Laboratories that run pipetting robots need a benchtop syringe pump with a valve. On a USB command it draws liquid from a reservoir and meters it out to the robot's probe. Pumps stand in rows, so bench width matters. Users change syringes by hand, remove the valve for cleaning with one hand tool and the housing closed, and wipe the outside with ethanol. A drip from the valve must not collect inside. Liquid drawn in must not be lost to play when the piston reverses.

The pump takes our own glass syringes, so their sizes are fixed. The maker is an instrument firm with machining, sheet metal, electronics assembly and a test room. Its suppliers cover moulding, casting, forging, extrusion, plating, springs, rubber, technical ceramics, gears and motion parts.

| Item | Target or limit |
|---|---|
| Volume | 1,000 a year |
| Factory cost | €600 at most |
| Size without syringe, tubes and cables | 170 wide, 200 deep, 300 mm high |
| Mass | 5 kg at most |
| Syringes | 100 µL to 25 mL; bore to 23, barrel to 28 mm; neck M10 x 1; piston's foot tapped M5, 6 deep |
| Syringe length, port mouth to piston's foot | 91 mm empty, 151 mm full |
| Delivery pressure | 3 bar on the largest syringe, plus 25 N seal drag |
| Suction | up to 1 bar |
| Valve | tight at 6 bar |
| Full stroke | 1.5 s lightly loaded; 10 s at 3 bar |
| Smallest step | 0.01% of stroke |
| Tube ports | two, 1/4-28 UNF, flat-bottomed |
| Liquids | water, 70% ethanol, dilute bleach |
| Supply | 24 V DC, 1 A |
| Room | 5 to 40 °C |

## Design

**What the largest syringe asks**

A 23 mm piston has 415 mm². At 3 bar it pushes back with 125 N, and seal drag makes that 150 N down on the arm. Full suction pulls the arm up with 42 N, or 67 N with the drag. These two loads size the drive. The stroke is 60 mm, and 0.01% of it is 6 µm.

The barrel is up to 28 mm across, so I put the syringe axis 15.5 mm in front of the face, which leaves 1.5 mm. The drive must stand behind that face, so the load always acts off to one side.

**One plate carries the syringe's line**

Valve, guide and screw bearing must stay in line. I mount all three on one 12 mm front plate and let a folded 2 mm steel chassis carry plate, control board and covers. The plate holds about 153 cm³ of metal: 0.41 kg in aluminium. In steel it would weigh 0.8 kg more. It is milled, with its seats bored in one set-up.

**Where the piston motor goes**

A motor in line below the screw needs about 95 mm for motor, encoder and coupling. Only about 22 mm is free there, so the pump would grow from 269 to about 342 mm. Above the screw, the motor meets the valve drive. Beside the carriage, only 33 mm is free inside the chassis, and the motor is 42 mm square; I don't widen the chassis for it, as bench width is scarce. Depth has room, so the motor hangs behind the screw and drives it by a toothed belt, 24 to 48 teeth.

**Screw, nuts and holding still**

The screw is Tr12 with a 6 mm lead in two starts. With the belt that is 3 mm a motor turn: 60 mm/s at 1,200 rpm, and 15 µm a full step of a 200-step motor. Quarter steps give 3.75 µm.

A ball screw has less friction but costs more and runs back under load, so the motor would need current at rest. I use a turned stainless screw in two acetal nuts. The lower nut moves the carriage. A spring pushes the upper one away with 90 N, to keep play out of the thread in filling. It must beat the 67 N of suction and about 5 N of drag in the guide, together 72 N. Ordered to within 10%, it gives at least 81 N. A 70 N spring could fall to 63 N, and liquid would be lost when the piston reverses.

With friction of 0.1, lifting takes (150 + 90) x 5.25 x tan 16.2° = 366 N mm at the screw, or 183 at the motor; the sprung nut gives a little of that back, which I don't count on. I estimate that the 60 mm long NEMA 17 stepper gives 400 N mm at 200 rpm.

At rest the load turns the screw back with 240 x 5.25 x tan 4.4° = 97 N mm, and the sprung nut resists with 90 x 5.25 x tan 16.2° = 137. At that friction the place holds without current, but narrowly: below about 0.08 the load wins. The motor's detent helps and an encoder watches.

The screw hangs in two 608 bearings. Thrust goes into the floor of their bore, and a wave spring keeps them down against the same 72 N. It is pressed by 1.2 mm, but thin bearings, their play, shim and bore can take 0.5 mm of that, and its force may be 15% low. A single turn of 80 N could then fall to 40 N. So the spring has two nested turns and presses with 160 N, at its weakest with 160 x 0.7 / 1.2 x 0.85 = 79 N.

**Taking the tilt**

Arm and screw are 58.5 mm apart, so 150 N tilts the carriage with 8.8 N m. Plain bushes 45 mm apart would each carry 195 N. At friction 0.2 they would drag with 78 N, and stick in small steps. A bought MGN12H ball guide, rated at about 36 N m, takes the moment and rolls.

The arm is stainless and passes through a 10.4 mm slot. A 4 mm rod bars the slot and runs freely through the arm. The slot's ends are the hard stops, 64 mm of travel apart.

**A valve that stays shut without current**

Two solenoid valves would need current to hold one of their states, and would warm the sample. I choose a ceramic rotor that turns 123° on a ceramic stator. A groove joins the syringe to one port or the other, and a second stepper turns it.

A spring presses the discs together with 17 N/mm x 5 mm = 85 N. If liquid at 6 bar reached the whole 12 mm face it would push with 68 N, so the discs stay together even if the spring is 10% weak, at 77 N. The stator rests on three PTFE rings, 0.2 mm clear of the chamber's floor, so the spring follows the rings as they set.

The body is PEEK, milled and drilled. The metered liquid meets only PEEK, PTFE and alumina in the valve. Seepage leaves by a gutter and a vent tube. What runs in at the slot is meant to leave by an 8 mm hole through base and floor.

The valve holds its own spring, so it comes off whole: two M4 screws, one 3 mm key, and the stem's blade slides out of the coupling. Blade and slot lie off centre, so it goes back one way only.

**Making a thousand a year**

- Cover, band and rear cover are moulded in ABS, with walls of about 3 to 4.4 mm and draft. Whether the volume carries the tools, the costing must show.
- Block, carriage and motor mount are milled aluminium. They need bores, threads and flat seats but no tooling.
- The arm is investment cast, then milled on the faces that matter. From solid, over half of the block would be chips.
- Screws, nuts, stem and retainer are turned. Chassis, motor deck and home vane are laser cut.
- Motors, guide, bearings, belt, pulleys, sensors, switch and lapped ceramic discs are bought.

**Order of assembly**

1. Fit board and lamps to the chassis.
2. Screw lower nut, vane and arm to the carriage; pass the rod through the arm.
3. Fit guide, carriage, sprung nut and upper block to the front plate. Run the screw in while the sprung nut is held down; add bearings, lock nut and wave spring.
4. Add deck, motor, pulleys and belt. Slide the motor back to tension the belt, then add the valve drive.
5. Put the drive into the chassis from the front. Fit cover, switch, feet, and the band with its rear cover.
6. Build the valve, screw it on and plug the ports.

**Check against the brief**

| Target | Verdict |
|---|---|
| 1,000 a year | not shown; the processes suit it, but machining hours and suppliers' capacity must be worked out |
| €600 | not costed; acetal nuts, cast arm and stock motion parts serve it, but parts and tools must be priced before release |
| Size | met: 151 over the rocker switch, 171, 269 mm; 170, 200, 300 allowed |
| 5 kg | met: about 3.4 kg as drawn, 4.4 kg specified |
| Syringes, 91 to 151 mm | met: port mouth to arm runs from 89 to 153 mm |
| 3 bar | to be tested; 183 N mm needed, about 400 expected |
| No play at 1 bar suction | to be tested; suction, seal and guide pull with 72 N, and at their weakest the nut spring gives 81 N and the wave spring 79 N; the belt's play and stretch come on top, 6 µm for each 0.1 mm, and must be worked out for the controller to take up |
| Tight at 6 bar | to be tested; the spring presses with 85 N against 68 N |
| 1.5 s stroke | to be tested; 1.0 s plus ramps at 1,200 rpm |
| 10 s at 3 bar | to be tested; 6 s at 200 rpm |
| 0.01% step | met in command: 3.75 µm; delivered volume to be tested by weighing |
| Tube ports | met: 1/4-28 UNF, flat floor 7.5 mm down |
| Liquids | met in the valve by PEEK, PTFE and alumina; bleach spilt on rod, arm or piston screw must be wiped off |
| Wiping with ethanol | to be tested; paint shields the ABS |
| Valve off with one tool | met: two M4 screws from the front, one 3 mm key |
| Drips | not met yet; the floor falls to the rear, so what misses the hole would collect: base and floor need a gutter to it |
| Syringe changed by hand | to be tested; the 17 mm piston screw stands 7 mm clear of the face |
| USB command | not shown; board and socket opening are drawn, circuit and firmware are still to be designed |
| 24 V, 1 A | to be tested; no motor current at rest if the thread holds |
| 5 to 40 °C | to be tested; the aluminium deck and rear vents carry heat off |

Weak spots:

- Fast strokes are for small syringes or low pressure.
- Holding at rest depends on thread friction, and the margin is thin. This stays open: the friction must be measured in the screw's PTFE grease, and near 0.08 or below the controller must hold with current.
- Blade and pins leave the rotor 6° of play each way. That is 0.3 mm at the 1.6 mm passages, so the controller must take it up.
- The belt is reached only with band and rear cover off.

design.py (build123d, millimetres) builds the pieces and their assembly, and ends with product, the parts list, where each made piece names the folder of its shop programs. Its other words: bodies: what moves as one, the first standing still; joins: how the copies of a body hold; joints: a tree, each at 0 in the pose drawn; holds_by: the pair that keeps a setting, or hand, or load; stops: copies that meet at the end of a range; couples: gears, screws, belts and cables; followers: pushed along until they touch; springs: their two ends; cables: drawn only; order: each copy with the way it comes from, and how far; show: about six seconds of the product at work; comes_out: pulls right out; in_place: wound, tied or threaded where it sits; yearly: how many are made in a year; spec: the ratings, loads, sizes and flows of such a product; lead: screwed in along its way; aside: pushed off its place meanwhile. Part 1 of 3:

FILE: design.py
"""Benchtop syringe pump with a motor-driven three-port valve, as shipped: ports plugged, arm down."""
from math import cos, pi, radians, sin, tan

from build123d import *

# Heights are from the floor, depths from the front face.

PITCH = {1.6: 0.35, 3: 0.5, 4: 0.7, 5: 0.8, 6.35: 0.907, 8: 1, 10: 1, 22: 1}
CORE = {1.6: 1.25, 3: 2.5, 4: 3.3, 5: 4.2, 6.35: 5.45, 10: 9, 22: 21}
CLEAR = {1.6: 1.8, 3: 3.4, 4: 4.5}
UP, DOWN, FRONT, BACK, LEFT, RIGHT = (0, 0, 1), (0, 0, -1), (0, -1, 0), (0, 1, 0), (-1, 0, 0), (1, 0, 0)
ON, UNDER = (Align.CENTER, Align.CENTER, Align.MIN), (Align.CENTER, Align.CENTER, Align.MAX)

# Housing
MID_Z, WALL, WALL_FILLET = 138.5, 3, 1.5  # the wall, and its inside radius behind the cover's face
DRAFT = 0.5  # of the housing's sides
COVER_W, COVER_H, COVER_R, COVER_D = 135, 250, 23, 104
FLARE, FLARE_L, LIP_L, LIP_PLAY = 13, 4, 3, 0.3
BAND_W, BAND_D, BAND_WALL, BAND_EDGE = 146, 33, 4.4, 1.5
BAND_GAP = 1  # behind the cover's shoulder; it takes up the scatter of the chassis's length
BAND_OUT, BAND_Y = (BAND_W - COVER_W) / 2, COVER_D + BAND_GAP + BAND_D / 2
LIP_OUT = BAND_OUT - BAND_WALL + BAND_D / 2 * tan(radians(DRAFT)) - LIP_PLAY
BAND_SCREWS, BOSS_R, BOSS_HOLE, RIB_T = [(54.5 * x, MID_Z + 112 * z) for x, z in ((1, 1), (-1, 1), (-1, -1), (1, -1))], 3.8, 2.8, 2.2
REAR_Y, REAR_D, REAR_OUT, REAR_EDGE = BAND_Y + BAND_D / 2, 7, 2.4, 4
BOSS_Y = REAR_Y + 1
FLOOR_Z = MID_Z - COVER_H / 2
STRIP_IN, STRIP_TOP, STRIP_T = 3.5, 32, 0.25
LAMP_X, LAMP_Z, LAMP_D = -45.5, (240, 232), 5
SWITCH_Y, SWITCH_Z, SWITCH_W, SWITCH_H, ROCKER_SWING = 87, 51, 10.5, 22, 28
FOOT_D, FOOT_WEB = 24, 4
SLEEVE_D, SLEEVE_L, SLEEVE_FLANGE = 8, 3.5, 1  # the foot screw tightens on this sleeve
FEET = [(x, y) for y in (22, 88) for x in (-33, 33)]
COVER_BOSSES = [(x, z) for z in (45, 249) for x in (-44, 44)]
VENT_W, VENT_L, VENTS = 3, 50, [(0, z + 7 * k) for z in (36, 214) for k in range(5)]

# Inside of the bought switch, whose own z runs out of the wall
ROCKER_Z, ROCKER_TILT, ROCKER_HEEL = 1.5, radians(ROCKER_SWING / 2), (9, -1)
POCKET_W, POCKET_L, WELL_L, WELL_Z, LEDGE_RELIEF = SWITCH_W - 1.8, SWITCH_H - 2.4, 12, -10, 0.3
LEDGE_Z = ROCKER_Z - ROCKER_HEEL[0] * sin(ROCKER_TILT) + ROCKER_HEEL[1] * cos(ROCKER_TILT)
TERMINAL_W, TERMINAL_T, TERMINAL_Y, TERMINAL_Z, CONTACT_TOP = 4.8, 0.8, 4, -19, -6.4
PLUNGER_D, PLUNGER_L, PLUNGER_LIFT, PLUNGER_BORE, PLUNGER_GUIDE_D, PLUNGER_GUIDE_L = 3, 8, 0.7, 3.2, 5, 8
CLICK_SPRING_WIRE, CLICK_SPRING_L, CLICK_SPRING_FREE = 0.4, 6, 9.5  # music wire, 8 active coils
RIDGE_SLOPE, RIDGE_END = radians(12), 2.4
NOSE_REACH = (TERMINAL_Y - (TERMINAL_T + PLUNGER_D) / 2) / sin(ROCKER_TILT)  # from the pivot to the centre of the plunger's nose, at rest
RIDGE_Z = ROCKER_Z - (NOSE_REACH * cos(ROCKER_TILT + RIDGE_SLOPE) + PLUNGER_D / 2) / cos(RIDGE_SLOPE)
PLUNGER_TOP = PLUNGER_L - PLUNGER_D / 2 - NOSE_REACH

# Front plate; the drive stands 2 right of the middle, away from the lamps
DRIVE_X, PLATE_W, PLATE_T, PLATE_R, PLATE_Z, PLATE_GAP = 2, 68, 12, 4.5, (35.5, 249), 0.5
SLOT_W, SLOT_Z, SLOT_R, SLOT_LAND = 10.4, (52.5, 125.5), 1, 5.5
ROD_D, ROD_Y, ROD_SEAT_Y, ROD_END, ROD_PLAY = 4, 2.5, 2, 6, 1  # the rod bars the slot and passes freely through the arm
ROD_SCREW_Z = (SLOT_Z[0] - 2.5, SLOT_Z[1] + 2.5)
PLATE_SCREWS = [(x, z) for z in (41, 195) for x in (-30, 30)]
BLIND_M3, BLIND_M4 = 6, 8.5
SPILL_AT, SPILL_D = (DRIVE_X, 26), 8  # what runs in at the slot leaves through base and floor

# Chassis and boards
SHEET, BEND_R, CHASSIS_W, CHASSIS_TOP, BASE_W, BASE_Y, BASE_BEND = 2, 2, 108, 255, 84, 98, 90 - DRAFT
WING_Z, TAB_H, TAB_X, TAB_Y = (68.5, 208.5), 16, 36, 139.5
NECK_H, NECK_Y, FORK_Y = 100, 30, 52
LOOM_Y, LOOM_Z, TIE_D = 38, (170, 100), 4
LEADS_X = 28  # the switch's and the valve encoder's leads run here, between the piston motor and the control board
TIE_HOLES = [(LOOM_Y + y, z) for z in LOOM_Z for y in (-6, 6)]
NOTCH_W, NOTCH_Z, NOTCH_TOP_W, NOTCH_STEP_Z = 50, 33.5, 62, 206
WINDOW_X, WINDOW_Z = (-35, 29), (47, 188)
REAR_SCREWS = [(x, z) for z in (WING_Z[0] + TAB_H / 2, WING_Z[1] - TAB_H / 2) for x in (-43, 43)]
STANDOFF_L, BOARD_T = 8, 1.6
BOARD_W, BOARD_H, BOARD_HOLES = 86, 100, [(u, v) for v in (5, 95) for u in (14, 81)]
BOARD_AT = Plane((CHASSIS_W / 2 - STANDOFF_L, 141, 88.5), x_dir=FRONT, z_dir=LEFT)
USB_V, JACK_V = 22, 80
HEADERS = {"switch": (30, 92), "piston motor": (79, 50), "valve motor": (79, 80), "piston encoder": (52, 7), "valve encoder": (38, 7),
           "piston home": (66, 7), "valve home": (79, 17), "lamps": (79, 31)}
LAMP_BOARD_W, LAMP_BOARD_H, LAMP_BOARD_HOLES, LAMP_HEADER = 18, 46, [(0, -18), (0, 1.5)], (0, -8)
LAMP_BOARD_AT = Plane((-41, PLATE_T + STANDOFF_L, 222), x_dir=LEFT, z_dir=BACK)
LAMP_LEADS = [LAMP_BOARD_AT.to_local_coords(Vector(LAMP_X, 0, z)) for z in LAMP_Z]

# Arm and piston screw
SYRINGE_Y, ARM_Z, ARM_W, ARM_H, ARM_PAD = -15.5, 56, 9.6, 9, 0.5
SEAT_D, SEAT_DEPTH = 6.8, 7  # room for the piston screw's thread, under the pad on which the piston's foot stands
THUMB_D, THUMB_T, THUMB_BOSS_D, THUMB_BOSS_H, THUMB_NECK_D, THUMB_DROP = 17, 3.5, 8.5, 3.5, 4, 8
THUMB_NECK_L, THUMB_TIP_L = THUMB_DROP, SEAT_DEPTH  # reaches 5.5 into a foot that is tapped M5 x 6
POST_T, POST_H, POST_FILLET, ARM_SCREWS, TONGUE_W, TONGUE_H, TONGUE_PLAY, CHANNEL = 8, 38, 3, (18, 32), 8, 1.5, 0.06, 1
TRAVEL = (SLOT_Z[0] - ARM_Z, SLOT_Z[1] - ARM_Z - ARM_H)

# Piston drive
RAIL_X, RAIL_Z, RAIL_W, RAIL_H, RAIL_L, RAIL_SINK, RAIL_CBORE = -19.5, 104.5, 12, 8, 112, 1, 4.5  # miniature ball guide MGN12H
RAIL_HOLES = [RAIL_Z + 25 * k for k in range(-2, 3)]
RUNNER_Z, RUNNER_W, RUNNER_L, RUNNER_LOW, RUNNER_TOP, RUNNER_TAP_L = 76, 27, 45.4, 3, 13, 3.5
RUNNER_HOLES = [(x, z) for z in (-10, 10) for x in (-10, 10)]
RAIL_Y = PLATE_T - RAIL_SINK
CARRIAGE_X, CARRIAGE_Y, CARRIAGE_Z, CARRIAGE_H, CARRIAGE_T, CARRIAGE_CBORE = (-33.5, 17), (RAIL_Y + RUNNER_TOP, 59), 48, 48, 8, 3.2
CARRIAGE_SCREWS = [(RAIL_X + x, RUNNER_Z - CARRIAGE_Z + z) for x, z in RUNNER_HOLES]
POST_Y = CARRIAGE_Y[0] + CHANNEL
SCREW_Y, MOTOR_Y = 43, 116.6
SCREW_D, LEAD, STARTS, SCREW_ROOT_D, NUT_BORE, NUT_ROOT_D, GROOVE_TIP, FLANK = 12, 6, 2, 8.5, 9, 12.5, 1.05, 15  # Tr12 x 6 P3, run in PTFE grease
THREAD_PITCH = LEAD // STARTS
NUT_D, NUT_L, NUT_HEAD_D, NUT_HEAD_H, NUT_FLATS, NUT_SINK, NUT_SCREWS, NUT_ROOM = 16, 15.5, 32, 3.5, 21.6, 2, (-12.5, 12.5), 16.5
NUT_PLAY = 0.14  # the spring holds the two nuts this far apart, each on its own flank
NUTS_APART = 11 * THREAD_PITCH + NUT_PLAY
NUT_SPRING_D, NUT_SPRING_WIRE, NUT_SPRING_L, NUT_SPRING_FREE = 21, 2, NUTS_APART - CARRIAGE_T, 43  # 4 active coils, 90 N within 10%; piston and guide pull with 72 N in filling
BEARING_BORE, BEARING_D, BEARING_W, SHIM_T, WAVE_BORE, WAVE_H = 8, 22, 7, 1.2, 17, 1.6
BEARINGS_L = 2 * BEARING_W + SHIM_T
BLOCK_W, BLOCK_BACK_Y, EAR_W, EAR_T, EAR_X, EAR_R = 32, 58, 54, 13, 23, 3.2
UPPER_Z, UPPER_H, BLOCK_SCREW_Z, DOWEL_Z, DOWEL_D, DOWEL_L = 163, 19, 12.5, 5, 3, 10
DECK_Z, DECK_T, DECK_X, DECK_Y = UPPER_Z + UPPER_H, 4, (-28, 22), (24, 140)
DECK_SCREWS = [(x, SCREW_Y + y) for y in (-11.5, 11.5) for x in (-11.5, 11.5)]
THREAD_L, RELIEF_L, COLLAR_L, LOCK_L, STUB_L = 109, 9, 7, 6, 15
SHOULDER_Z = DECK_Z - WAVE_H - BEARINGS_L
MOTOR_W, MOTOR_L, VALVE_MOTOR_L, MOTOR_PILOT, MOTOR_PCD, SHAFT_D, SHAFT_L, SHAFT_FLAT, ENCODER_L = 42, 60, 40, 22, 31, 5, 20, 2, 11  # NEMA 17
MOTOR_TAP_L = 4.5
MOTOR_HOLES = [(x * MOTOR_PCD / 2, y * MOTOR_PCD / 2) for y in (-1, 1) for x in (-1, 1)]
TEETH, PULLEY_Z, PULLEY_HUB, BELT_W, BELT_T = (24, 48), DECK_Z + 5, 7, 6, 1.2
PULLEY_D = [2 * teeth / pi - 0.5 for teeth in TEETH]  # over the teeth
BELT_SLACK = (-5, 1.5)  # the motor slides forward until the belt lifts over the flanges
SENSOR_L, SENSOR_W, SENSOR_T, SENSOR_HOLES, SENSOR_WINDOW = 25, 6.4, 3, (-9.5, 9.5), (13.5, 8)
VANE_T, VANE_W, VANE_X, VANE_TOP = 1, 8, -20.5, 71.5
VANE_SCREWS = [(VANE_X + x, CARRIAGE_T / 2) for x in (-7, 7)]
HOME_Y = CARRIAGE_Y[1] + VANE_T / 2

# Valve; its own z runs from the front plate toward the user
VALVE_Z, VALVE_D, VALVE_L, VALVE_FLAT, VALVE_EDGE = 230.5, 31, 26, 14, 1
LUGS, LUG_R, LUG_H, WEB_T, LUG_BORE, LUG_SEAT = [(-20, -3), (20, -3)], 7.3, 11, 2.5, 8, 6.8  # lugs with upright sides
LUG_CORNER, LUG_RUN_OUT = 2.6, 1.1  # cutter's radius between lug and barrel, and where the lug's rounding ends
DISC_D, DISC_FLAT, DISC_T, DISC_GAP, DISC_PEG_D, DISC_PEG_L = 27, 11.5, 1.2, 0.4, 12, 3.3
DISC_SEAT_Z = VALVE_L - DISC_T - DISC_PEG_L - 0.5
PORT_RISE = 33
TUBE_PORTS, SYRINGE_PORT, SWING = (PORT_RISE, 180 - PORT_RISE), 270, 90 + PORT_RISE
PORT_DEPTH = 7.5  # to a flat floor; the ports are cut with bottoming taps
TUBE_PORT_D, TUBE_SINK_D, TUBE_STOP_D = 6.35, 7.4, 1.2  # 1/4-28 UNF, with a floor that stops 1/16 inch tube
SYRINGE_PORT_D, SYRINGE_SINK_D, UNDERCUT_W = 10, 12, 2.5
DRAIN_ANGLE, DRAIN_Z, DRAIN_D, DRAIN_BORE, DRAIN_R, DRAIN_FIT = 217, 13.5, 3, 2.2, (10, 27), 2.92
PLUG_D, PLUG_HEAD_L, PLUG_NECK_L, PLUG_RIBS, PLUG_NOSE = 9.5, 11, 12, 24, 3
CAP_D, CAP_HEAD_L, CAP_NECK_L, CAP_RIBS, CAP_WALL = 14.5, 5.5, 8.5, 12, 1.5
# Inside of the valve
CHAMBER_D, CHAMBER_L, CHAMBER_THREAD, STEP_Z = 12.4, 9.5, 22, 6
PASSAGE_D, PASSAGE_R = 1.6, 3
SEEP_D, SEEP_AT = 2.5, (8, 222)  # lies lower than the chamber's bottom
ROTOR_D, ROTOR_T, STATOR_T = 12, 4, 3
GASKET_D, GASKET_T, GASKET_SEAT_D, GASKET_SEAT, GASKET_SET = 2.6, 0.8, 2.7, 0.5, 0.1
PIN_D, PIN_L, PIN_OUT, STATOR_PINS, ROTOR_PINS = 2, 4, 1.5, [(4, 90), (4, 330)], [(4, 90), (4, 300)]
STATOR_Z = CHAMBER_L + GASKET_SEAT - GASKET_T + GASKET_SET - STATOR_T
SEAL_Z, SEAL_CORD, SEAL_GROOVE_D, SEAL_GROOVE_W = 3.9, 1.5, 14.6, 2
STEM_D, STEM_L, STEM_HEAD_D, STEM_HEAD_T = 6, 24.5, 11.6, 2.5
BLADE_W, BLADE_OFF, BLADE_L, BLADE_PLAY, BLADE_LEAD = 2.5, 0.75, 5.5, 0.4, 0.9
THRUST_T, WASHER_T, SPRING_D, SPRING_WIRE, SPRING_L, SPRING_FREE = 0.5, 1.6, 12, 1.6, 11, 16
STEM_Z = STATOR_Z - ROTOR_T
SPRING_Z = STEM_Z - STEM_HEAD_T - THRUST_T - WASHER_T - SPRING_L
RETAINER_D, RETAINER_END, RETAINER_NOSE_D, RETAINER_NOSE, RETAINER_FLATS, RETAINER_PLAY = 16, 3, 20.6, 1.8, 14, 0.1
MOUNT_L, MOUNT_W, MOUNT_BORE, MOUNT_SPIGOT, SPIGOT_L, MOUNT_WALL = 35, 58, 30, 35, 2, 4
MOUNT_SCREWS, MOUNT_SENSOR = [(x, z) for z in (-12, 12) for x in (-25, 25)], 17
COUPLING_Y, COUPLING_L, COUPLING_D, FLAG_D, FLAG_T, FLAG_GAP, FLAG_NOTCH = 17.5, 24, 14, 28, 1.2, 3, 2.5
FLAG_Z, COUPLING_SLOT_L, COUPLING_LOCK_Z = PLATE_T + MOUNT_SENSOR - COUPLING_Y, BLADE_L, 16
COUPLING_BORE_L = COUPLING_Y + COUPLING_L - (PLATE_T + MOUNT_L - SHAFT_L)


def at(x, y, z, out=UP):
    """A place on a face whose normal is out."""
    return Plane((x, y, z), z_dir=out).location


def facing(y):
    """The upright plane at depth y, seen from the front."""
    return Plane.XZ.offset(-y)


def polar(r, angle):
    return r * cos(radians(angle)), r * sin(radians(angle))


def radial(r, angle, z):
    return at(*polar(r, angle), z, (*polar(1, angle), 0))


def hole(d, depth, *places):
    with Locations(*places):
        Cylinder(d / 2, depth, align=UNDER, mode=Mode.SUBTRACT)


def tapped(d, depth, *places):
    """A thread of that depth, with room for the tap's lead under it."""
    hole(d, depth, *places)
    hole(CORE[d], depth + 1.6 * PITCH[d], *places)


def turned(*points):
    """Revolves an outline of (radius, z) about z."""
    with BuildPart() as part:
        with BuildSketch(Plane.XZ):
            with BuildLine():
                Polyline(*points, close=True)
            make_face()
        revolve(axis=Axis.Z)
    return part.part


def flat_topped(d, flat):
    with BuildSketch() as sketch:
        Circle(d / 2)
        split(bisect_by=Plane.XZ.offset(-flat))
    return sketch.sketch


def wrapped(r, centre, small):
    """The outline round a circle of radius r at the origin and a smaller one at centre."""
    centre = Vector(centre)
    lean = (r - small) / centre.length
    along, across = centre.normalized() * lean, Vector(-centre.Y, centre.X).normalized() * (1 - lean**2) ** 0.5
    with BuildSketch() as sketch:
        with BuildLine():
            Line((along - across) * r, centre + (along - across) * small)
            ThreePointArc(centre + (along - across) * small, centre + centre.normalized() * small, centre + (along + across) * small)
            Line(centre + (along + across) * small, (along + across) * r)
            ThreePointArc((along + across) * r, centre.normalized() * -r, (along - across) * r)
        make_face()
    return sketch.sketch


def panel(xs, ys, r):
    """A rectangle between two x and two y, with corners of radius r."""
    return Pos(sum(xs) / 2, sum(ys) / 2) * RectangleRounded(xs[1] - xs[0], ys[1] - ys[0], r, mode=Mode.PRIVATE)


def slope(length):
    return length * tan(radians(DRAFT))


def shell_outline(out):
    """The outline of the cover's face, grown by out."""
    return Pos(0, MID_Z) * RectangleRounded(COVER_W + 2 * out, COVER_H + 2 * out, COVER_R + out, mode=Mode.PRIVATE)


def shell_body(out, y0, y1, draft=0):
    """That outline from depth y0 to y1, growing by the draft on the way."""
    with BuildPart() as body:
        with BuildSketch(facing(y0)):
            add(shell_outline(out))
        extrude(amount=y0 - y1, taper=-draft)
    return body.part


def plate_outline(out=0):
    return Pos(0, sum(PLATE_Z) / 2) * RectangleRounded(PLATE_W + 2 * out, PLATE_Z[1] - PLATE_Z[0] + 2 * out, PLATE_R + out, mode=Mode.PRIVATE)


def strip_outline(out=0):
    with BuildSketch() as sketch:
        add(shell_outline(out - STRIP_IN))
        split(bisect_by=Plane.XZ.offset(-STRIP_TOP - out))
        fillet(sketch.vertices().group_by(Axis.Y)[-1], 2 + out)
    return sketch.sketch


def floor_z(y):
    """The height of the cover's drafted floor, on which the chassis lies."""
    return FLOOR_Z + WALL - slope(y)


WALL_Z = floor_z(PLATE_T) + (BEND_R + SHEET) * tan(radians(BASE_BEND / 2))
BASE_NUTS = [Pos(x, y, floor_z(y) + SHEET) * Rot(-DRAFT, 0, 0) for x, y in FEET]
SWITCH_AT = Pos(-COVER_W / 2 - slope(SWITCH_Y), SWITCH_Y, SWITCH_Z) * Rot(0, 0, DRAFT) * Plane((0, 0, 0), x_dir=FRONT, z_dir=LEFT).location


def cover_room():
    with BuildPart() as room:
        add(shell_body(slope(WALL) - WALL, WALL, COVER_D + LIP_L, DRAFT))
        fillet(room.faces().sort_by(Axis.Y)[0].edges(), WALL_FILLET)
    return room.part


def make_cover():
    flare_y = COVER_D - FLARE_L
    with BuildPart() as cover:
        add(shell_body(0, 0, flare_y, DRAFT))
        add(shell_body(slope(flare_y), flare_y, COVER_D, FLARE))
        fillet(cover.edges().filter_by_position(Axis.Y, flare_y - 0.1, flare_y + 0.1), 12)
        fillet(cover.faces().sort_by(Axis.Y)[0].edges(), 0.8)
        add(shell_body(LIP_OUT, COVER_D, COVER_D + LIP_L))
        add(cover_room(), mode=Mode.SUBTRACT)
        with BuildSketch(facing(WALL)):  # bosses for the chassis
            with Locations(*COVER_BOSSES):
                Circle(BOSS_R)
        extrude(amount=WALL - PLATE_T, taper=1)
        hole(BOSS_HOLE, PLATE_T - WALL, *[at(x, PLATE_T, z, BACK) for x, z in COVER_BOSSES])
        with BuildSketch(facing(0)):
            add(Pos(DRIVE_X, 0) * plate_outline(PLATE_GAP))
            with Locations(*[(LAMP_X, z) for z in LAMP_Z]):
                Circle(LAMP_D / 2 + 0.25)
        extrude(amount=-WALL, mode=Mode.SUBTRACT)
        with BuildSketch(facing(0)):
            add(strip_outline(0.3))
        extrude(amount=-STRIP_T - 0.1, mode=Mode.SUBTRACT)
        with Locations(SWITCH_AT):
            Box(SWITCH_W + 0.2, SWITCH_H + 0.2, 3 * WALL, mode=Mode.SUBTRACT)
        hole(FOOT_D + 1, 2, *[at(x, y, FLOOR_Z) for x, y in FEET])
        hole(CLEAR[4] + 0.5, WALL, *[at(x, y, FLOOR_Z, DOWN) for x, y in FEET])
        hole(SPILL_D, 2 * WALL, at(*SPILL_AT, FLOOR_Z - 1, DOWN))
    return cover.part


def make_band():
    """Screwed to the rear cover; its front edge slides over the cover's lip."""
    with BuildPart() as band:
        add(shell_body(BAND_OUT, BAND_Y, BAND_Y - BAND_D / 2, -DRAFT))
        fillet(band.faces().sort_by(Axis.Y)[0].edges(), BAND_EDGE)
        add(shell_body(BAND_OUT - BAND_WALL, BAND_Y, BAND_Y - BAND_D / 2, DRAFT), mode=Mode.SUBTRACT)
        mirror(about=facing(BAND_Y))
        with BuildSketch(facing(BAND_Y)):  # a boss in each corner, on a rib
            with Locations(*[Pos(place) * Rot(0, 0, 45 + 90 * k) for k, place in enumerate(BAND_SCREWS)]):
                Rectangle(COVER_R / 2, RIB_T, align=(Align.MIN, Align.CENTER))
        extrude(amount=BAND_Y - REAR_Y + LIP_L + 0.5, taper=DRAFT)
        with Locations(*[at(x, BAND_Y, z, BACK) for x, z in BAND_SCREWS]):
            Cone(BOSS_R + 0.3, BOSS_R, BOSS_Y - BAND_Y, align=ON)
            Cone(BOSS_HOLE / 2 - 0.15, BOSS_HOLE / 2 + 0.05, BOSS_Y - BAND_Y, align=ON, mode=Mode.SUBTRACT)
    return band.part


def rear_room():
    with BuildPart() as room:
        add(shell_body(REAR_OUT - WALL, REAR_Y - LIP_L, REAR_Y + REAR_D - WALL, -2 * DRAFT))
        fillet(room.faces().sort_by(Axis.Y)[-1].edges(), REAR_EDGE - WALL)
    return room.part


def make_rear_cover():
    back = REAR_Y + REAR_D
    socket_x = BOARD_AT.origin.X - BOARD_T
    with BuildPart() as rear:
        add(shell_body(REAR_OUT, REAR_Y, back, -4 * DRAFT))
        fillet(rear.faces().sort_by(Axis.Y)[-1].edges(), REAR_EDGE)
        add(shell_body(LIP_OUT, REAR_Y, REAR_Y - LIP_L))
        add(rear_room(), mode=Mode.SUBTRACT)
        for screws, seat, d in ((REAR_SCREWS, TAB_Y, CLEAR[4] + 0.5), (BAND_SCREWS, BOSS_Y, CLEAR[4] - 0.3)):  # screw wells
            with Locations(*[at(x, seat, z, BACK) for x, z in screws]):
                Cylinder(6.5, back - seat - WALL + 0.5, align=ON)
            hole(8.5, back - seat - WALL, *[at(x, back, z, BACK) for x, z in screws])
            hole(d, back - seat, *[at(x, back, z, BACK) for x, z in screws])
        with BuildSketch(facing(back)):  # vents, and openings for the USB-B and 5.5 x 2.1 sockets
            with Locations(*VENTS):
                SlotOverall(VENT_L, VENT_W)
            with Locations((socket_x - 5.5, BOARD_AT.origin.Z + USB_V)):
                RectangleRounded(13, 14, 1)
            with Locations((socket_x - 6.5, BOARD_AT.origin.Z + JACK_V)):
                Circle(6)
        extrude(amount=WALL, mode=Mode.SUBTRACT)
    return rear.part


def make_name_strip():
    with BuildPart() as strip:
        with BuildSketch():
            add(strip_outline())
        extrude(amount=STRIP_T)
    return strip.part


def make_foot():
    bore = SLEEVE_D / 2 + 0.1
    with BuildPart() as foot:
        add(turned((bore, FLOOR_Z), (FOOT_D / 2, FLOOR_Z), (FOOT_D / 2 - 0.7, 0), (7.5, 0), (7, FLOOR_Z - FOOT_WEB), (bore, FLOOR_Z - FOOT_WEB)))
        fillet(foot.faces().sort_by(Axis.Z)[0].outer_wire().edges(), 1.5)
    return foot.part


def chassis_front_cuts():
    """The notch for the drive and the holes in the chassis's front wall."""
    with BuildSketch() as cuts:
        with Locations((DRIVE_X, NOTCH_Z)):
            RectangleRounded(NOTCH_W, CHASSIS_TOP, 1.5, align=(Align.CENTER, Align.MIN))
        with Locations((DRIVE_X, NOTCH_STEP_Z)):
            RectangleRounded(NOTCH_TOP_W, CHASSIS_TOP, 1.5, align=(Align.CENTER, Align.MIN))
        add(Pos(DRIVE_X, 0) * panel(WINDOW_X, WINDOW_Z, 1.5))
        with Locations(*[(DRIVE_X + x, z) for x, z in PLATE_SCREWS], *COVER_BOSSES):
            Circle(CLEAR[4] / 2)
        with Locations(*[(LAMP_X, z) for z in LAMP_Z]):
            Circle(LAMP_D / 2 + 0.5)
        with Locations(*[(p.X, p.Z) for p in map(LAMP_BOARD_AT.from_local_coords, LAMP_BOARD_HOLES)]):
            Circle(2.1)
    return cuts.sketch


def make_chassis():
    outer = BEND_R + SHEET
    fork_h = WING_Z[1] - WING_Z[0] - 2 * TAB_H
    with BuildPart() as chassis:
        with BuildSketch(Plane.XY.offset(WING_Z[0])):  # wings with their rear tabs
            with Locations((0, (PLATE_T + TAB_Y) / 2)):
                RectangleRounded(CHASSIS_W, TAB_Y - PLATE_T, outer)
                RectangleRounded(CHASSIS_W - 2 * SHEET, TAB_Y - PLATE_T - 2 * SHEET, BEND_R, mode=Mode.SUBTRACT)
            with Locations((0, TAB_Y)):
                Rectangle(2 * TAB_X, 2 * outer, mode=Mode.SUBTRACT)
        extrude(amount=WING_Z[1] - WING_Z[0])
        with Locations((0, TAB_Y, MID_Z)):
            Box(CHASSIS_W, 2 * outer, fork_h, mode=Mode.SUBTRACT)
        with Locations((0, FORK_Y, MID_Z)):  # the left wing's fork clears the punch that bends the right wing's neck
            Box(CHASSIS_W, TAB_Y, fork_h, align=(Align.MAX, Align.MIN, Align.CENTER), mode=Mode.SUBTRACT)
        with Locations(*[(0, NECK_Y, z) for z in WING_Z]):
            Box(CHASSIS_W, NECK_Y, WING_Z[1] - WING_Z[0] - NECK_H, align=(Align.MIN, Align.MAX, Align.CENTER), mode=Mode.SUBTRACT)
        with BuildSketch(facing(PLATE_T)):
            with Locations((0, WALL_Z)):
                Rectangle(CHASSIS_W - 2 * outer, CHASSIS_TOP - WALL_Z, align=(Align.CENTER, Align.MIN))
        extrude(amount=-SHEET)
        with BuildSketch(Plane.YZ):  # base
            with BuildLine():
                FilletPolyline((PLATE_T, WALL_Z + outer), (PLATE_T, floor_z(PLATE_T)), (BASE_Y, floor_z(BASE_Y)), radius=outer)
                offset(amount=SHEET, side=Side.LEFT)
            make_face()
        extrude(amount=BASE_W / 2, both=True)
        with BuildSketch(facing(PLATE_T)):
            add(chassis_front_cuts())
        extrude(amount=-SHEET, mode=Mode.SUBTRACT)
        hole(5.4, SHEET + 0.1, *BASE_NUTS, *[at(x, TAB_Y, z, BACK) for x, z in REAR_SCREWS])
        hole(SPILL_D, 2 * SHEET, (*SPILL_AT, floor_z(0) + SHEET))
        hole(TIE_D, SHEET, *[at(-CHASSIS_W / 2, y, z, LEFT) for y, z in TIE_HOLES])
        hole(4.2, STANDOFF_L, *[BOARD_AT.location * Pos(u, v) for u, v in BOARD_HOLES])
    return chassis.part


def make_control_board():
    with BuildPart() as board:
        Box(BOARD_W, BOARD_H, BOARD_T, align=Align.MIN)
        hole(3.2, BOARD_T, *[(u, v, BOARD_T) for u, v in BOARD_HOLES])
    return board.part


def make_lamp_board():
    with BuildPart() as board:
        Box(LAMP_BOARD_W, LAMP_BOARD_H, BOARD_T, align=ON)
        hole(3.2, BOARD_T, *[(u, v, BOARD_T) for u, v in LAMP_BOARD_HOLES])
        hole(0.9, BOARD_T, *[(p.X + side * 1.27, p.Y, BOARD_T) for p in LAMP_LEADS for side in (-1, 1)])
    return board.part


BLOCK_SCREWS, DOWELS = ([(x, UPPER_Z + z) for x in (-EAR_X, EAR_X)] for z in (BLOCK_SCREW_Z, DOWEL_Z))
PLATE_TAPS = BLOCK_SCREWS + PLATE_SCREWS + [(x, VALVE_Z + z) for x, z in MOUNT_SCREWS]
SLOT_MID, SLOT_L = sum(SLOT_Z) / 2, SLOT_Z[1] - SLOT_Z[0]
RELIEF_W, RELIEF_R = 16, 4.5


def dowel_holes(d, *places):
    hole(d, DOWEL_L / 2 + 0.5, *places)
    hole(DOWEL_D - 0.2, DOWEL_L / 2 + 1.5, *places)


def make_front_plate():
    with BuildPart() as plate:
        with BuildSketch(facing(0)):
            add(plate_outline())
            with Locations((0, SLOT_MID)):
                RectangleRounded(SLOT_W, SLOT_L, SLOT_R, mode=Mode.SUBTRACT)
        extrude(amount=-PLATE_T)
        with BuildSketch(facing(PLATE_T)):  # relief behind the slot, and the rod's groove
            with Locations((0, SLOT_MID)):
                RectangleRounded(RELIEF_W, SLOT_L + 2 * ROD_END + 6, RELIEF_R)
        extrude(amount=PLATE_T - SLOT_LAND, mode=Mode.SUBTRACT)
        with BuildSketch(facing(PLATE_T)):
            with Locations((0, SLOT_MID)):
                SlotCenterToCenter(SLOT_L + 2 * ROD_END, ROD_D + 0.1, rotation=90)
        extrude(amount=PLATE_T - ROD_SEAT_Y, mode=Mode.SUBTRACT)
        with Locations(*[at(0, 0, z, FRONT) for z in ROD_SCREW_Z]):
            CounterSinkHole(CLEAR[1.6] / 2, 1.6, ROD_SEAT_Y, 90)
        hole(RETAINER_D + RETAINER_PLAY, PLATE_T, at(0, PLATE_T, VALVE_Z, BACK))
        hole(MOUNT_SPIGOT, SPIGOT_L + 0.3, at(0, PLATE_T, VALVE_Z, BACK))
        hole(4, PLATE_T, *[at(x, PLATE_T, VALVE_Z + z, BACK) for x, z in LUGS])
        tapped(4, BLIND_M4, *[at(x, PLATE_T, z, BACK) for x, z in PLATE_TAPS])
        with BuildSketch(facing(PLATE_T)):  # the rail lies against this bed's inner flank
            add(Pos(RAIL_X, RAIL_Z) * panel((-RAIL_W / 2 - 0.5, RAIL_W / 2), (-RAIL_L / 2 - 2.5, RAIL_L / 2 + 2.5), 1.6))
        extrude(amount=RAIL_SINK, mode=Mode.SUBTRACT)
        tapped(3, BLIND_M3, *[at(RAIL_X, RAIL_Y, z, BACK) for z in RAIL_HOLES])
        dowel_holes(DOWEL_D - 0.02, *[at(x, PLATE_T, z, BACK) for x, z in DOWELS])
    return plate.part


def make_slot_rod():
    with BuildPart() as rod:
        Cylinder(ROD_D / 2, SLOT_L + 2 * ROD_END)
        with Locations(*[(0, ROD_SEAT_Y - ROD_Y, side * (SLOT_L + ROD_END - 0.5) / 2) for side in (-1, 1)]):
            Box(ROD_D, ROD_D, ROD_END + 0.5, align=(Align.CENTER, Align.MAX, Align.CENTER), mode=Mode.SUBTRACT)
        hole(1.6, ROD_D, *[at(0, ROD_D / 2, z - SLOT_MID, BACK) for z in ROD_SCREW_Z])
    return rod.part


def arm_casting(stock=0):
    """The arm before it is drilled; stock lies on the faces that are milled."""
    post = POST_Y - POST_T
    with BuildPart() as arm:
        with BuildSketch():
            SlotCenterPoint((0, (SYRINGE_Y + post) / 2), (0, post), ARM_W)
        extrude(amount=ARM_H)
        fillet(arm.edges().filter_by(Plane.XY), 0.8)
        with BuildSketch(Plane.XY.offset(ARM_H / 2)):
            with Locations((0, SYRINGE_Y)):
                Circle(ARM_W / 2)
        extrude(amount=ARM_H / 2 + ARM_PAD + stock)
        with BuildSketch(Plane.YZ) as side:  # post that is screwed to the carriage
            with Locations((POST_Y + stock, 0)):
                Rectangle(POST_T + stock, POST_H + stock, align=(Align.MAX, Align.MIN))
                Rectangle(POST_T + stock + POST_FILLET + 1, ARM_H, align=(Align.MAX, Align.MIN))
            fillet(side.vertices().sort_by_distance((post, ARM_H))[0], POST_FILLET)
        extrude(amount=ARM_W / 2, both=True)
    return arm.part


def make_arm():
    top = ARM_H + ARM_PAD
    with BuildPart() as arm:
        add(arm_casting())
        hole(SEAT_D, SEAT_DEPTH, (0, SYRINGE_Y, top))
        hole(5, top, (0, SYRINGE_Y, top))
        hole(ROD_D + ROD_PLAY, top, (0, ROD_Y, top))
        with Locations(*[(side * (TONGUE_W + ARM_W) / 2, POST_Y, 0) for side in (-1, 1)]):  # tongue for the carriage's channel
            Box(ARM_W, 2 * TONGUE_H, POST_H, align=ON, mode=Mode.SUBTRACT)
        hole(CLEAR[4], POST_T, *[at(0, POST_Y, z, BACK) for z in ARM_SCREWS])
    return arm.part


def make_piston_screw():
    """The arm's short thread keeps it and leads it up to the pad; there it runs out of the arm's thread and into the piston's foot, until its boss seats under the arm.
    The head's knurl is made but not drawn"""
    head, tip = -THUMB_BOSS_H - THUMB_T, THUMB_NECK_L + THUMB_TIP_L
    r, boss, neck = THUMB_D / 2, THUMB_BOSS_D / 2, THUMB_NECK_D / 2
    return turned((0, head), (r - 0.4, head), (r, head + 0.4), (r, -THUMB_BOSS_H - 0.4), (r - 0.4, -THUMB_BOSS_H), (boss, -THUMB_BOSS_H), (boss, -0.4),
                  (boss - 0.4, 0), (neck, 0), (neck, THUMB_NECK_L), (2.5, THUMB_NECK_L), (2.5, tip - 0.5), (2, tip), (0, tip))


def make_carriage():
    """An angle: its upright takes guide block and arm on one face, and keeps the sprung nut from turning; its shelf lies on the other nut."""
    front, back = CARRIAGE_Y[0], CARRIAGE_Y[0] + CARRIAGE_T
    with BuildPart() as carriage:
        with BuildSketch(facing(front)):
            add(panel(CARRIAGE_X, (0, CARRIAGE_H), 1))
        extrude(amount=front - CARRIAGE_Y[1])
        with Locations((CARRIAGE_X[0], back, CARRIAGE_T)):
            Box(CARRIAGE_X[1] - CARRIAGE_X[0], CARRIAGE_Y[1], CARRIAGE_H, align=Align.MIN, mode=Mode.SUBTRACT)
        with Locations((0, front, 0)):
            Box(TONGUE_W + TONGUE_PLAY, 2 * CHANNEL, CARRIAGE_H, align=ON, mode=Mode.SUBTRACT)
        hole(4, CARRIAGE_T, *[at(0, back, ARM_Z - CARRIAGE_Z + z, BACK) for z in ARM_SCREWS])
        hole(6, CARRIAGE_CBORE, *[at(x, back, z, BACK) for x, z in CARRIAGE_SCREWS])
        hole(CLEAR[3], CARRIAGE_T, *[at(x, back, z, BACK) for x, z in CARRIAGE_SCREWS])
        hole(NUT_ROOM, CARRIAGE_T, (0, SCREW_Y, CARRIAGE_T))
        hole(3, CARRIAGE_T, *[(x, SCREW_Y, CARRIAGE_T) for x in NUT_SCREWS])
        tapped(3, BLIND_M3 + 2, *[at(x, CARRIAGE_Y[1], z, BACK) for x, z in VANE_SCREWS])
    return carriage.part


def thread_turn(root_d, crest_d):
    """One turn of a trapezoidal groove, from its root to just past the crest."""
    root, mouth = root_d / 2, crest_d / 2 + (0.2 if crest_d > root_d else -0.2)
    half = GROOVE_TIP / 2 + abs(mouth - root) * tan(radians(FLANK))
    with BuildPart() as turn:
        with BuildSketch(Plane.XZ):
            with BuildLine():
                Polyline((root, -GROOVE_TIP / 2), (mouth, -half), (mouth, half), (root, GROOVE_TIP / 2), close=True)
            make_face()
        sweep(path=Edge.make_helix(LEAD, LEAD, root), is_frenet=True)
    return turn.part


SCREW_TIP = -COLLAR_L - RELIEF_L - THREAD_L
SCREW_TOP = BEARINGS_L + LOCK_L + STUB_L
SCREW_PHASE = (CARRIAGE_Z + (THREAD_PITCH + NUT_PLAY) / 2 - SHOULDER_Z) % THREAD_PITCH


def make_lead_screw():
    """Hangs from its shoulder, at z = 0, under two bearings."""
    r, neck, stub = SCREW_D / 2, SCREW_ROOT_D / 2 - 0.15, BEARINGS_L + LOCK_L
    groove = thread_turn(SCREW_ROOT_D, SCREW_D)
    with BuildPart() as screw:
        add(turned((0, SCREW_TIP), (r - 1, SCREW_TIP), (r, SCREW_TIP + 1), (r, -COLLAR_L - RELIEF_L), (neck, -COLLAR_L - RELIEF_L), (neck, -COLLAR_L), (r, -COLLAR_L),
                   (r, 0), (BEARING_BORE / 2, 0), (BEARING_BORE / 2, stub - 0.5), (BEARING_BORE / 2 - 0.5, stub), (SHAFT_D / 2, stub),
                   (SHAFT_D / 2, SCREW_TOP - 0.5), (SHAFT_D / 2 - 0.5, SCREW_TOP), (0, SCREW_TOP)))
        for turn in range((SCREW_TIP - LEAD) // THREAD_PITCH, -(COLLAR_L + RELIEF_L) // THREAD_PITCH + 1):
            add(Pos(0, 0, SCREW_PHASE + turn * THREAD_PITCH) * groove, mode=Mode.SUBTRACT)
        with Locations((SHAFT_FLAT, 0, stub + 1)):
            Box(SHAFT_D, SHAFT_D, STUB_L, align=(Align.MIN, Align.CENTER, Align.MIN), mode=Mode.SUBTRACT)
    return screw.part


def make_lead_nut():
    """Two are fitted: one under the carriage's shelf, which carries the thrust, and one head up on the spring, which takes up the backlash."""
    r, bore, head = NUT_D / 2, NUT_BORE / 2, NUT_HEAD_D / 2
    groove = thread_turn(NUT_ROOT_D, NUT_BORE)
    with BuildPart() as nut:
        add(turned((bore, NUT_SINK - NUT_HEAD_H), (bore + NUT_SINK, -NUT_HEAD_H), (head, -NUT_HEAD_H), (head, 0), (r, 0), (r, NUT_L - 0.5), (r - 0.5, NUT_L),
                   (bore + NUT_SINK, NUT_L), (bore, NUT_L - NUT_SINK)))
        for turn in range(int((-NUT_HEAD_H - LEAD) // THREAD_PITCH), int(NUT_L // THREAD_PITCH) + 1):
            add(Pos(0, 0, turn * THREAD_PITCH) * groove, mode=Mode.SUBTRACT)
        Box(NUT_HEAD_D + 1, NUT_FLATS, 3 * NUT_L, mode=Mode.INTERSECT)
        hole(CLEAR[3], NUT_HEAD_H, *[(x, 0, 0) for x in NUT_SCREWS])
    return nut.part


def make_nut_spring():
    return ring(NUT_SPRING_D - 2 * NUT_SPRING_WIRE, NUT_SPRING_D, NUT_SPRING_L)


def make_upper_block():
    """Dowelled to the front plate. The thrust goes into the floor of its bore, and the wave spring keeps the bearings down on it."""
    with BuildPart() as upper:
        with BuildSketch() as outline:
            with Locations((0, PLATE_T)):
                Rectangle(EAR_W, EAR_T, align=(Align.CENTER, Align.MIN))
                Rectangle(BLOCK_W, BLOCK_BACK_Y - PLATE_T, align=(Align.CENTER, Align.MIN))
            fillet([v for v in outline.vertices() if abs(v.X) < EAR_X and v.Y > PLATE_T], EAR_R)
        extrude(amount=UPPER_H)
        hole(BEARING_D, BEARINGS_L + WAVE_H, (0, SCREW_Y, UPPER_H))
        hole(BEARING_D - 4, UPPER_H, (0, SCREW_Y, UPPER_H))
        tapped(3, BLIND_M3, *[(x, y, UPPER_H) for x, y in DECK_SCREWS])
        hole(CLEAR[4], EAR_T, *[at(x, PLATE_T, z - UPPER_Z, FRONT) for x, z in BLOCK_SCREWS])
        dowel_holes(DOWEL_D + 0.04, *[at(x, PLATE_T, z - UPPER_Z, FRONT) for x, z in DOWELS])
    return upper.part


def make_motor_deck():
    """Lies flat on the block, over the wave spring, and leads the motor's heat off; the motor slides in its slots to tension the belt."""
    slide = BELT_SLACK[1] - BELT_SLACK[0]
    with BuildPart() as deck:
        with BuildSketch():
            add(panel(DECK_X, DECK_Y, 3))
            with Locations((0, SCREW_Y)):
                Circle(WAVE_BORE / 2, mode=Mode.SUBTRACT)
            with Locations(*DECK_SCREWS):
                Circle(CLEAR[3] / 2, mode=Mode.SUBTRACT)
            with Locations((0, MOTOR_Y + sum(BELT_SLACK) / 2)):
                SlotCenterToCenter(slide, MOTOR_PILOT + 0.5, rotation=90, mode=Mode.SUBTRACT)
                with Locations(*MOTOR_HOLES):
                    SlotCenterToCenter(slide, CLEAR[3], rotation=90, mode=Mode.SUBTRACT)
            with Locations((VANE_X, HOME_Y)):
                RectangleRounded(*SENSOR_WINDOW[::-1], 1.5, mode=Mode.SUBTRACT)
        extrude(amount=DECK_T)
        hole(3, DECK_T, *[(VANE_X, HOME_Y + y, DECK_T) for y in SENSOR_HOLES])
    return deck.part


def make_home_vane():
    with BuildPart() as vane:
        with BuildSketch() as outline:
            with Locations((VANE_X, 0)):
                Rectangle(3 * VANE_W, CARRIAGE_T, align=(Align.CENTER, Align.MIN))
                Rectangle(VANE_W, VANE_TOP, align=(Align.CENTER, Align.MIN))
            fillet(outline.vertices(), 1)
            with Locations(*VANE_SCREWS):
                Circle(CLEAR[3] / 2, mode=Mode.SUBTRACT)
        extrude(amount=VANE_T)
    return vane.part


def make_motor_mount():
    """Carries the valve motor; z runs from the front plate toward the user."""
    with BuildPart() as mount:
        with BuildSketch():
            RectangleRounded(MOTOR_W, MOTOR_W, 2)
        extrude(amount=-MOUNT_L)
        with BuildSketch():
            RectangleRounded(MOUNT_W, MOTOR_W, 2)
        extrude(amount=-EAR_T)
        Cylinder(MOUNT_SPIGOT / 2 - 0.03, SPIGOT_L, align=ON)
        hole(MOUNT_BORE, MOUNT_L + SPIGOT_L - MOUNT_WALL, (0, 0, SPIGOT_L))
        hole(MOTOR_PILOT + 0.05, MOUNT_L, (0, 0, 0))
        hole(6, MOUNT_L - MOUNT_WALL, *[(x, y, 0) for x, y in MOTOR_HOLES])
        hole(CLEAR[3], MOUNT_L, *[(x, y, 0) for x, y in MOTOR_HOLES])
        hole(CLEAR[4], EAR_T, *[(x, y, 0) for x, y in MOUNT_SCREWS])
        with BuildSketch(Plane.XZ):
            with Locations((0, -MOUNT_SENSOR)):
                RectangleRounded(*SENSOR_WINDOW[::-1], 1.6)
        extrude(amount=-MOTOR_W / 2, mode=Mode.SUBTRACT)
        hole(3, MOTOR_W / 2, *[at(0, MOTOR_W / 2, z - MOUNT_SENSOR, BACK) for z in SENSOR_HOLES])
    return mount.part

def make_coupling():
    """z runs from its slotted end toward the motor. The slot is off centre, so the valve goes on one way; the flag's gap marks home.
    It is pushed on until the motor's shaft meets the flat floor of its bore."""
    r, flag, near, far = COUPLING_D / 2, FLAG_D / 2, FLAG_Z - FLAG_T / 2, FLAG_Z + FLAG_T / 2
    with BuildPart() as coupling:
        add(turned((0, 0), (r - 0.5, 0), (r, 0.5), (r, near), (flag, near), (flag, far), (r, far), (r, COUPLING_L - 0.5), (r - 0.5, COUPLING_L), (0, COUPLING_L)))
        hole(SHAFT_D + 0.02, COUPLING_BORE_L - 0.3, (0, 0, COUPLING_L))
        hole(SHAFT_D - 0.2, COUPLING_BORE_L, (0, 0, COUPLING_L))
        with Locations((0, BLADE_OFF, 0)):
            Box(COUPLING_D + 1, BLADE_W + BLADE_PLAY, 2 * COUPLING_SLOT_L, mode=Mode.SUBTRACT)
        with BuildSketch(Plane.YZ):  # lead-in
            with Locations((BLADE_OFF, 0)):
                RegularPolygon((BLADE_W + BLADE_PLAY) / 2 + BLADE_LEAD, 4)
        extrude(amount=r, both=True, mode=Mode.SUBTRACT)
        with BuildSketch(Plane.XY.offset(near)):
            SlotCenterPoint((flag, 0), (flag - FLAG_NOTCH, 0), FLAG_GAP)
        extrude(amount=FLAG_T, mode=Mode.SUBTRACT)
        hole(3, r, at(r, 0, COUPLING_LOCK_Z, RIGHT))
    return coupling.part


def lug_outline():
    with BuildSketch() as lugs:
        for x, y in LUGS:
            SlotCenterPoint((x * 0.75, y * 0.75), (x, y), 2 * LUG_R)
        add(flat_topped(VALVE_D, VALVE_FLAT))
        fillet([v for v in lugs.vertices() if abs(Vector(v).length - VALVE_D / 2) < 0.01 and v.Y < VALVE_FLAT - 1], LUG_CORNER)
    return lugs.sketch


def web_outline():
    with BuildSketch() as web:
        for x, y in LUGS:
            centre = Vector(x, y)
            lean = (VALVE_D / 2 - LUG_R) / centre.length
            along, across = centre.normalized() * lean, Vector(-y, x).normalized() * (1 - lean**2) ** 0.5
            with BuildLine():
                Polyline((along - across) * VALVE_D / 2, centre + (along - across) * LUG_R, centre + (along + across) * LUG_R, (along + across) * VALVE_D / 2, close=True)
            make_face()
        add(lug_outline())
        split(bisect_by=Plane.XZ.offset(-VALVE_FLAT))
    return web.sketch


def disc_outline(out=0):
    with BuildSketch() as disc:
        add(flat_topped(DISC_D + 2 * out, DISC_FLAT + out))
        fillet(disc.vertices().group_by(Axis.Y)[-1], 1.1 + out / 2)
    return disc.sketch


PORTS = [(angle, TUBE_PORT_D, TUBE_SINK_D, TUBE_STOP_D) for angle in TUBE_PORTS] + [(SYRINGE_PORT, SYRINGE_PORT_D, SYRINGE_SINK_D, PASSAGE_D)]
PORT_Z = -SYRINGE_Y


def make_valve_body():
    r = VALVE_D / 2
    with BuildPart() as lugs:
        extrude(lug_outline(), LUG_H)
        fillet(lugs.faces().sort_by(Axis.Z)[-1].edges(), VALVE_EDGE)
        hole(2 * (r + LUG_RUN_OUT), LUG_H, (0, 0, LUG_H))
    with BuildPart() as body:
        extrude(flat_topped(VALVE_D, VALVE_FLAT), VALVE_L)
        fillet(body.faces().sort_by(Axis.Z)[-1].edges(), VALVE_EDGE)
        with BuildSketch():
            add(lug_outline())
            Circle(r + LUG_RUN_OUT, mode=Mode.INTERSECT)
        extrude(amount=LUG_H)
        add(lugs)
        extrude(web_outline(), WEB_T)
        extrude(Pos(0, 0, VALVE_L) * disc_outline(DISC_GAP / 2), -DISC_T, mode=Mode.SUBTRACT)
        hole(DISC_PEG_D, VALVE_L - DISC_SEAT_Z, (0, 0, VALVE_L))
        hole(LUG_BORE, LUG_H - LUG_SEAT, *[(x, y, LUG_H) for x, y in LUGS])
        hole(CLEAR[4], LUG_H, *[(x, y, LUG_H) for x, y in LUGS])
        hole(CHAMBER_THREAD, STEP_Z - RETAINER_NOSE + 0.2, at(0, 0, 0, DOWN))
        hole(CORE[CHAMBER_THREAD], STEP_Z, at(0, 0, 0, DOWN))
        extrude(wrapped(CHAMBER_D / 2, polar(*SEEP_AT), SEEP_D / 2), CHAMBER_L, mode=Mode.SUBTRACT)  # chamber, with a gutter to the vent
        hole(PIN_D - 0.05, CHAMBER_L + PIN_L - PIN_OUT + 0.3, *[at(*polar(*pin), 0, DOWN) for pin in STATOR_PINS])
        for angle, d, sink, bore in PORTS:
            mouth = radial(r, angle, PORT_Z)
            with Locations(mouth):
                Cone(0, sink / 2, sink / 2, align=UNDER, mode=Mode.SUBTRACT)
            hole(d, PORT_DEPTH - 1.5 * PITCH[d], mouth)
            hole(CORE[d], PORT_DEPTH, mouth)
            hole(bore, r - PASSAGE_R + 0.5, mouth)
            hole(PASSAGE_D, PORT_Z + 0.5, at(*polar(PASSAGE_R, angle), 0, DOWN))
            hole(GASKET_SEAT_D, CHAMBER_L + GASKET_SEAT, at(*polar(PASSAGE_R, angle), 0, DOWN))
        hole(SYRINGE_PORT_D + 0.2, UNDERCUT_W, radial(r - PORT_DEPTH + UNDERCUT_W, SYRINGE_PORT, PORT_Z))
        hole(DRAIN_FIT, r - DRAIN_R[0] + 0.3, radial(r, DRAIN_ANGLE, DRAIN_Z))
        hole(DRAIN_BORE, r - SEEP_AT[0] + 0.5, radial(r, DRAIN_ANGLE, DRAIN_Z))
        hole(SEEP_D, DRAIN_Z + 1, at(*polar(*SEEP_AT), 0, DOWN))
    return body.part


def make_front_disc():
    with BuildPart() as disc:
        extrude(disc_outline(-DISC_GAP / 2), DISC_T)
        Cylinder(DISC_PEG_D / 2 + 0.04, DISC_PEG_L, align=UNDER)
        chamfer(disc.faces().sort_by(Axis.Z)[0].edges(), 0.4)
    return disc.part


def make_gasket():
    """One to a port, drawn free. The stator rests on these three alone, clear of the floor, so the valve spring seats each with 8.6 MPa and follows it as it sets."""
    return ring(PASSAGE_D, GASKET_D, GASKET_T)


def make_stator():
    """Its blind holes keep the pins in."""
    with BuildPart() as stator:
        Cylinder(ROTOR_D / 2, STATOR_T, align=ON)
        hole(PASSAGE_D, STATOR_T, *[(*polar(PASSAGE_R, angle), STATOR_T) for angle, *_ in PORTS])
        hole(PIN_D + 0.2, PIN_OUT + 0.3, *[(*polar(*pin), STATOR_T) for pin in STATOR_PINS])
    return stator.part


def make_rotor():
    """Its groove joins the syringe port to the left port."""
    with BuildPart() as rotor:
        Cylinder(ROTOR_D / 2, ROTOR_T, align=ON)
        chamfer(rotor.faces().sort_by(Axis.Z)[0].edges(), 0.4)
        with BuildSketch(Plane.XY.offset(ROTOR_T)):
            SlotArc(Edge.make_circle(PASSAGE_R, start_angle=TUBE_PORTS[1], end_angle=SYRINGE_PORT), PASSAGE_D)
        extrude(amount=-1.2, mode=Mode.SUBTRACT)
        hole(PIN_D + 0.2, PIN_OUT + 0.3, *[at(*polar(*pin), 0, DOWN) for pin in ROTOR_PINS])
    return rotor.part


def make_valve_stem():
    r = STEM_D / 2 - 0.05
    with BuildPart() as stem:
        add(turned((0, 0), (STEM_HEAD_D / 2, 0), (STEM_HEAD_D / 2, -STEM_HEAD_T), (r, -STEM_HEAD_T), (r, 0.5 - STEM_L), (r - 0.5, -STEM_L), (0, -STEM_L)))
        with Locations(*[(BLADE_OFF + side * (BLADE_W + STEM_D) / 2, 0, -STEM_L) for side in (-1, 1)]):
            Box(STEM_D, STEM_D, BLADE_L, align=ON, mode=Mode.SUBTRACT)
        with BuildSketch(Plane.XZ):  # lead-in
            with Locations(*[(BLADE_OFF + side * BLADE_W / 2, -STEM_L) for side in (-1, 1)]):
                RegularPolygon(BLADE_LEAD, 4)
        extrude(amount=r, both=True, mode=Mode.SUBTRACT)
        hole(PIN_D - 0.02, STEM_HEAD_T, *[(*polar(*pin), 0) for pin in ROTOR_PINS])
    return stem.part


def ring(bore, d, height):
    with BuildPart() as part:
        Cylinder(d / 2, height, align=ON)
        Hole(bore / 2)
    return part.part


def make_thrust_washer():
    return ring(STEM_D + 0.2, STEM_HEAD_D, THRUST_T)


def make_valve_spring():
    return ring(SPRING_D - 2 * SPRING_WIRE, SPRING_D, SPRING_L)


def make_retainer():
    """Its nose shuts the chamber, and its O-ring on the rotor keeps seepage from stem and spring. Its outside centres the valve in the plate."""
    end, nose, r, bore = SPRING_Z - RETAINER_END, RETAINER_NOSE_D / 2, RETAINER_D / 2, CHAMBER_D / 2
    with BuildPart() as retainer:
        add(turned((STEM_D / 2, end), (r - 0.5, end), (r, end + 0.5), (r, 0.3), (CHAMBER_THREAD / 2, 0.3), (CHAMBER_THREAD / 2, STEP_Z - RETAINER_NOSE),
                   (nose, STEP_Z - RETAINER_NOSE), (nose, STEP_Z), (bore, STEP_Z), (bore, SPRING_Z), (STEM_D / 2, SPRING_Z)))
        hole(SEAL_GROOVE_D, SEAL_GROOVE_W, (0, 0, SEAL_Z + SEAL_GROOVE_W / 2))
        with BuildSketch(Plane.XY.offset(end)):
            Circle(RETAINER_D)
            RegularPolygon(RETAINER_FLATS / 2, 6, major_radius=False, mode=Mode.SUBTRACT)
        extrude(amount=RETAINER_END - 0.5, mode=Mode.SUBTRACT)
    return retainer.part


def make_vent_tube():
    """Carries seepage off at no pressure."""
    return ring(DRAIN_BORE, DRAIN_D, DRAIN_R[1] - DRAIN_R[0])
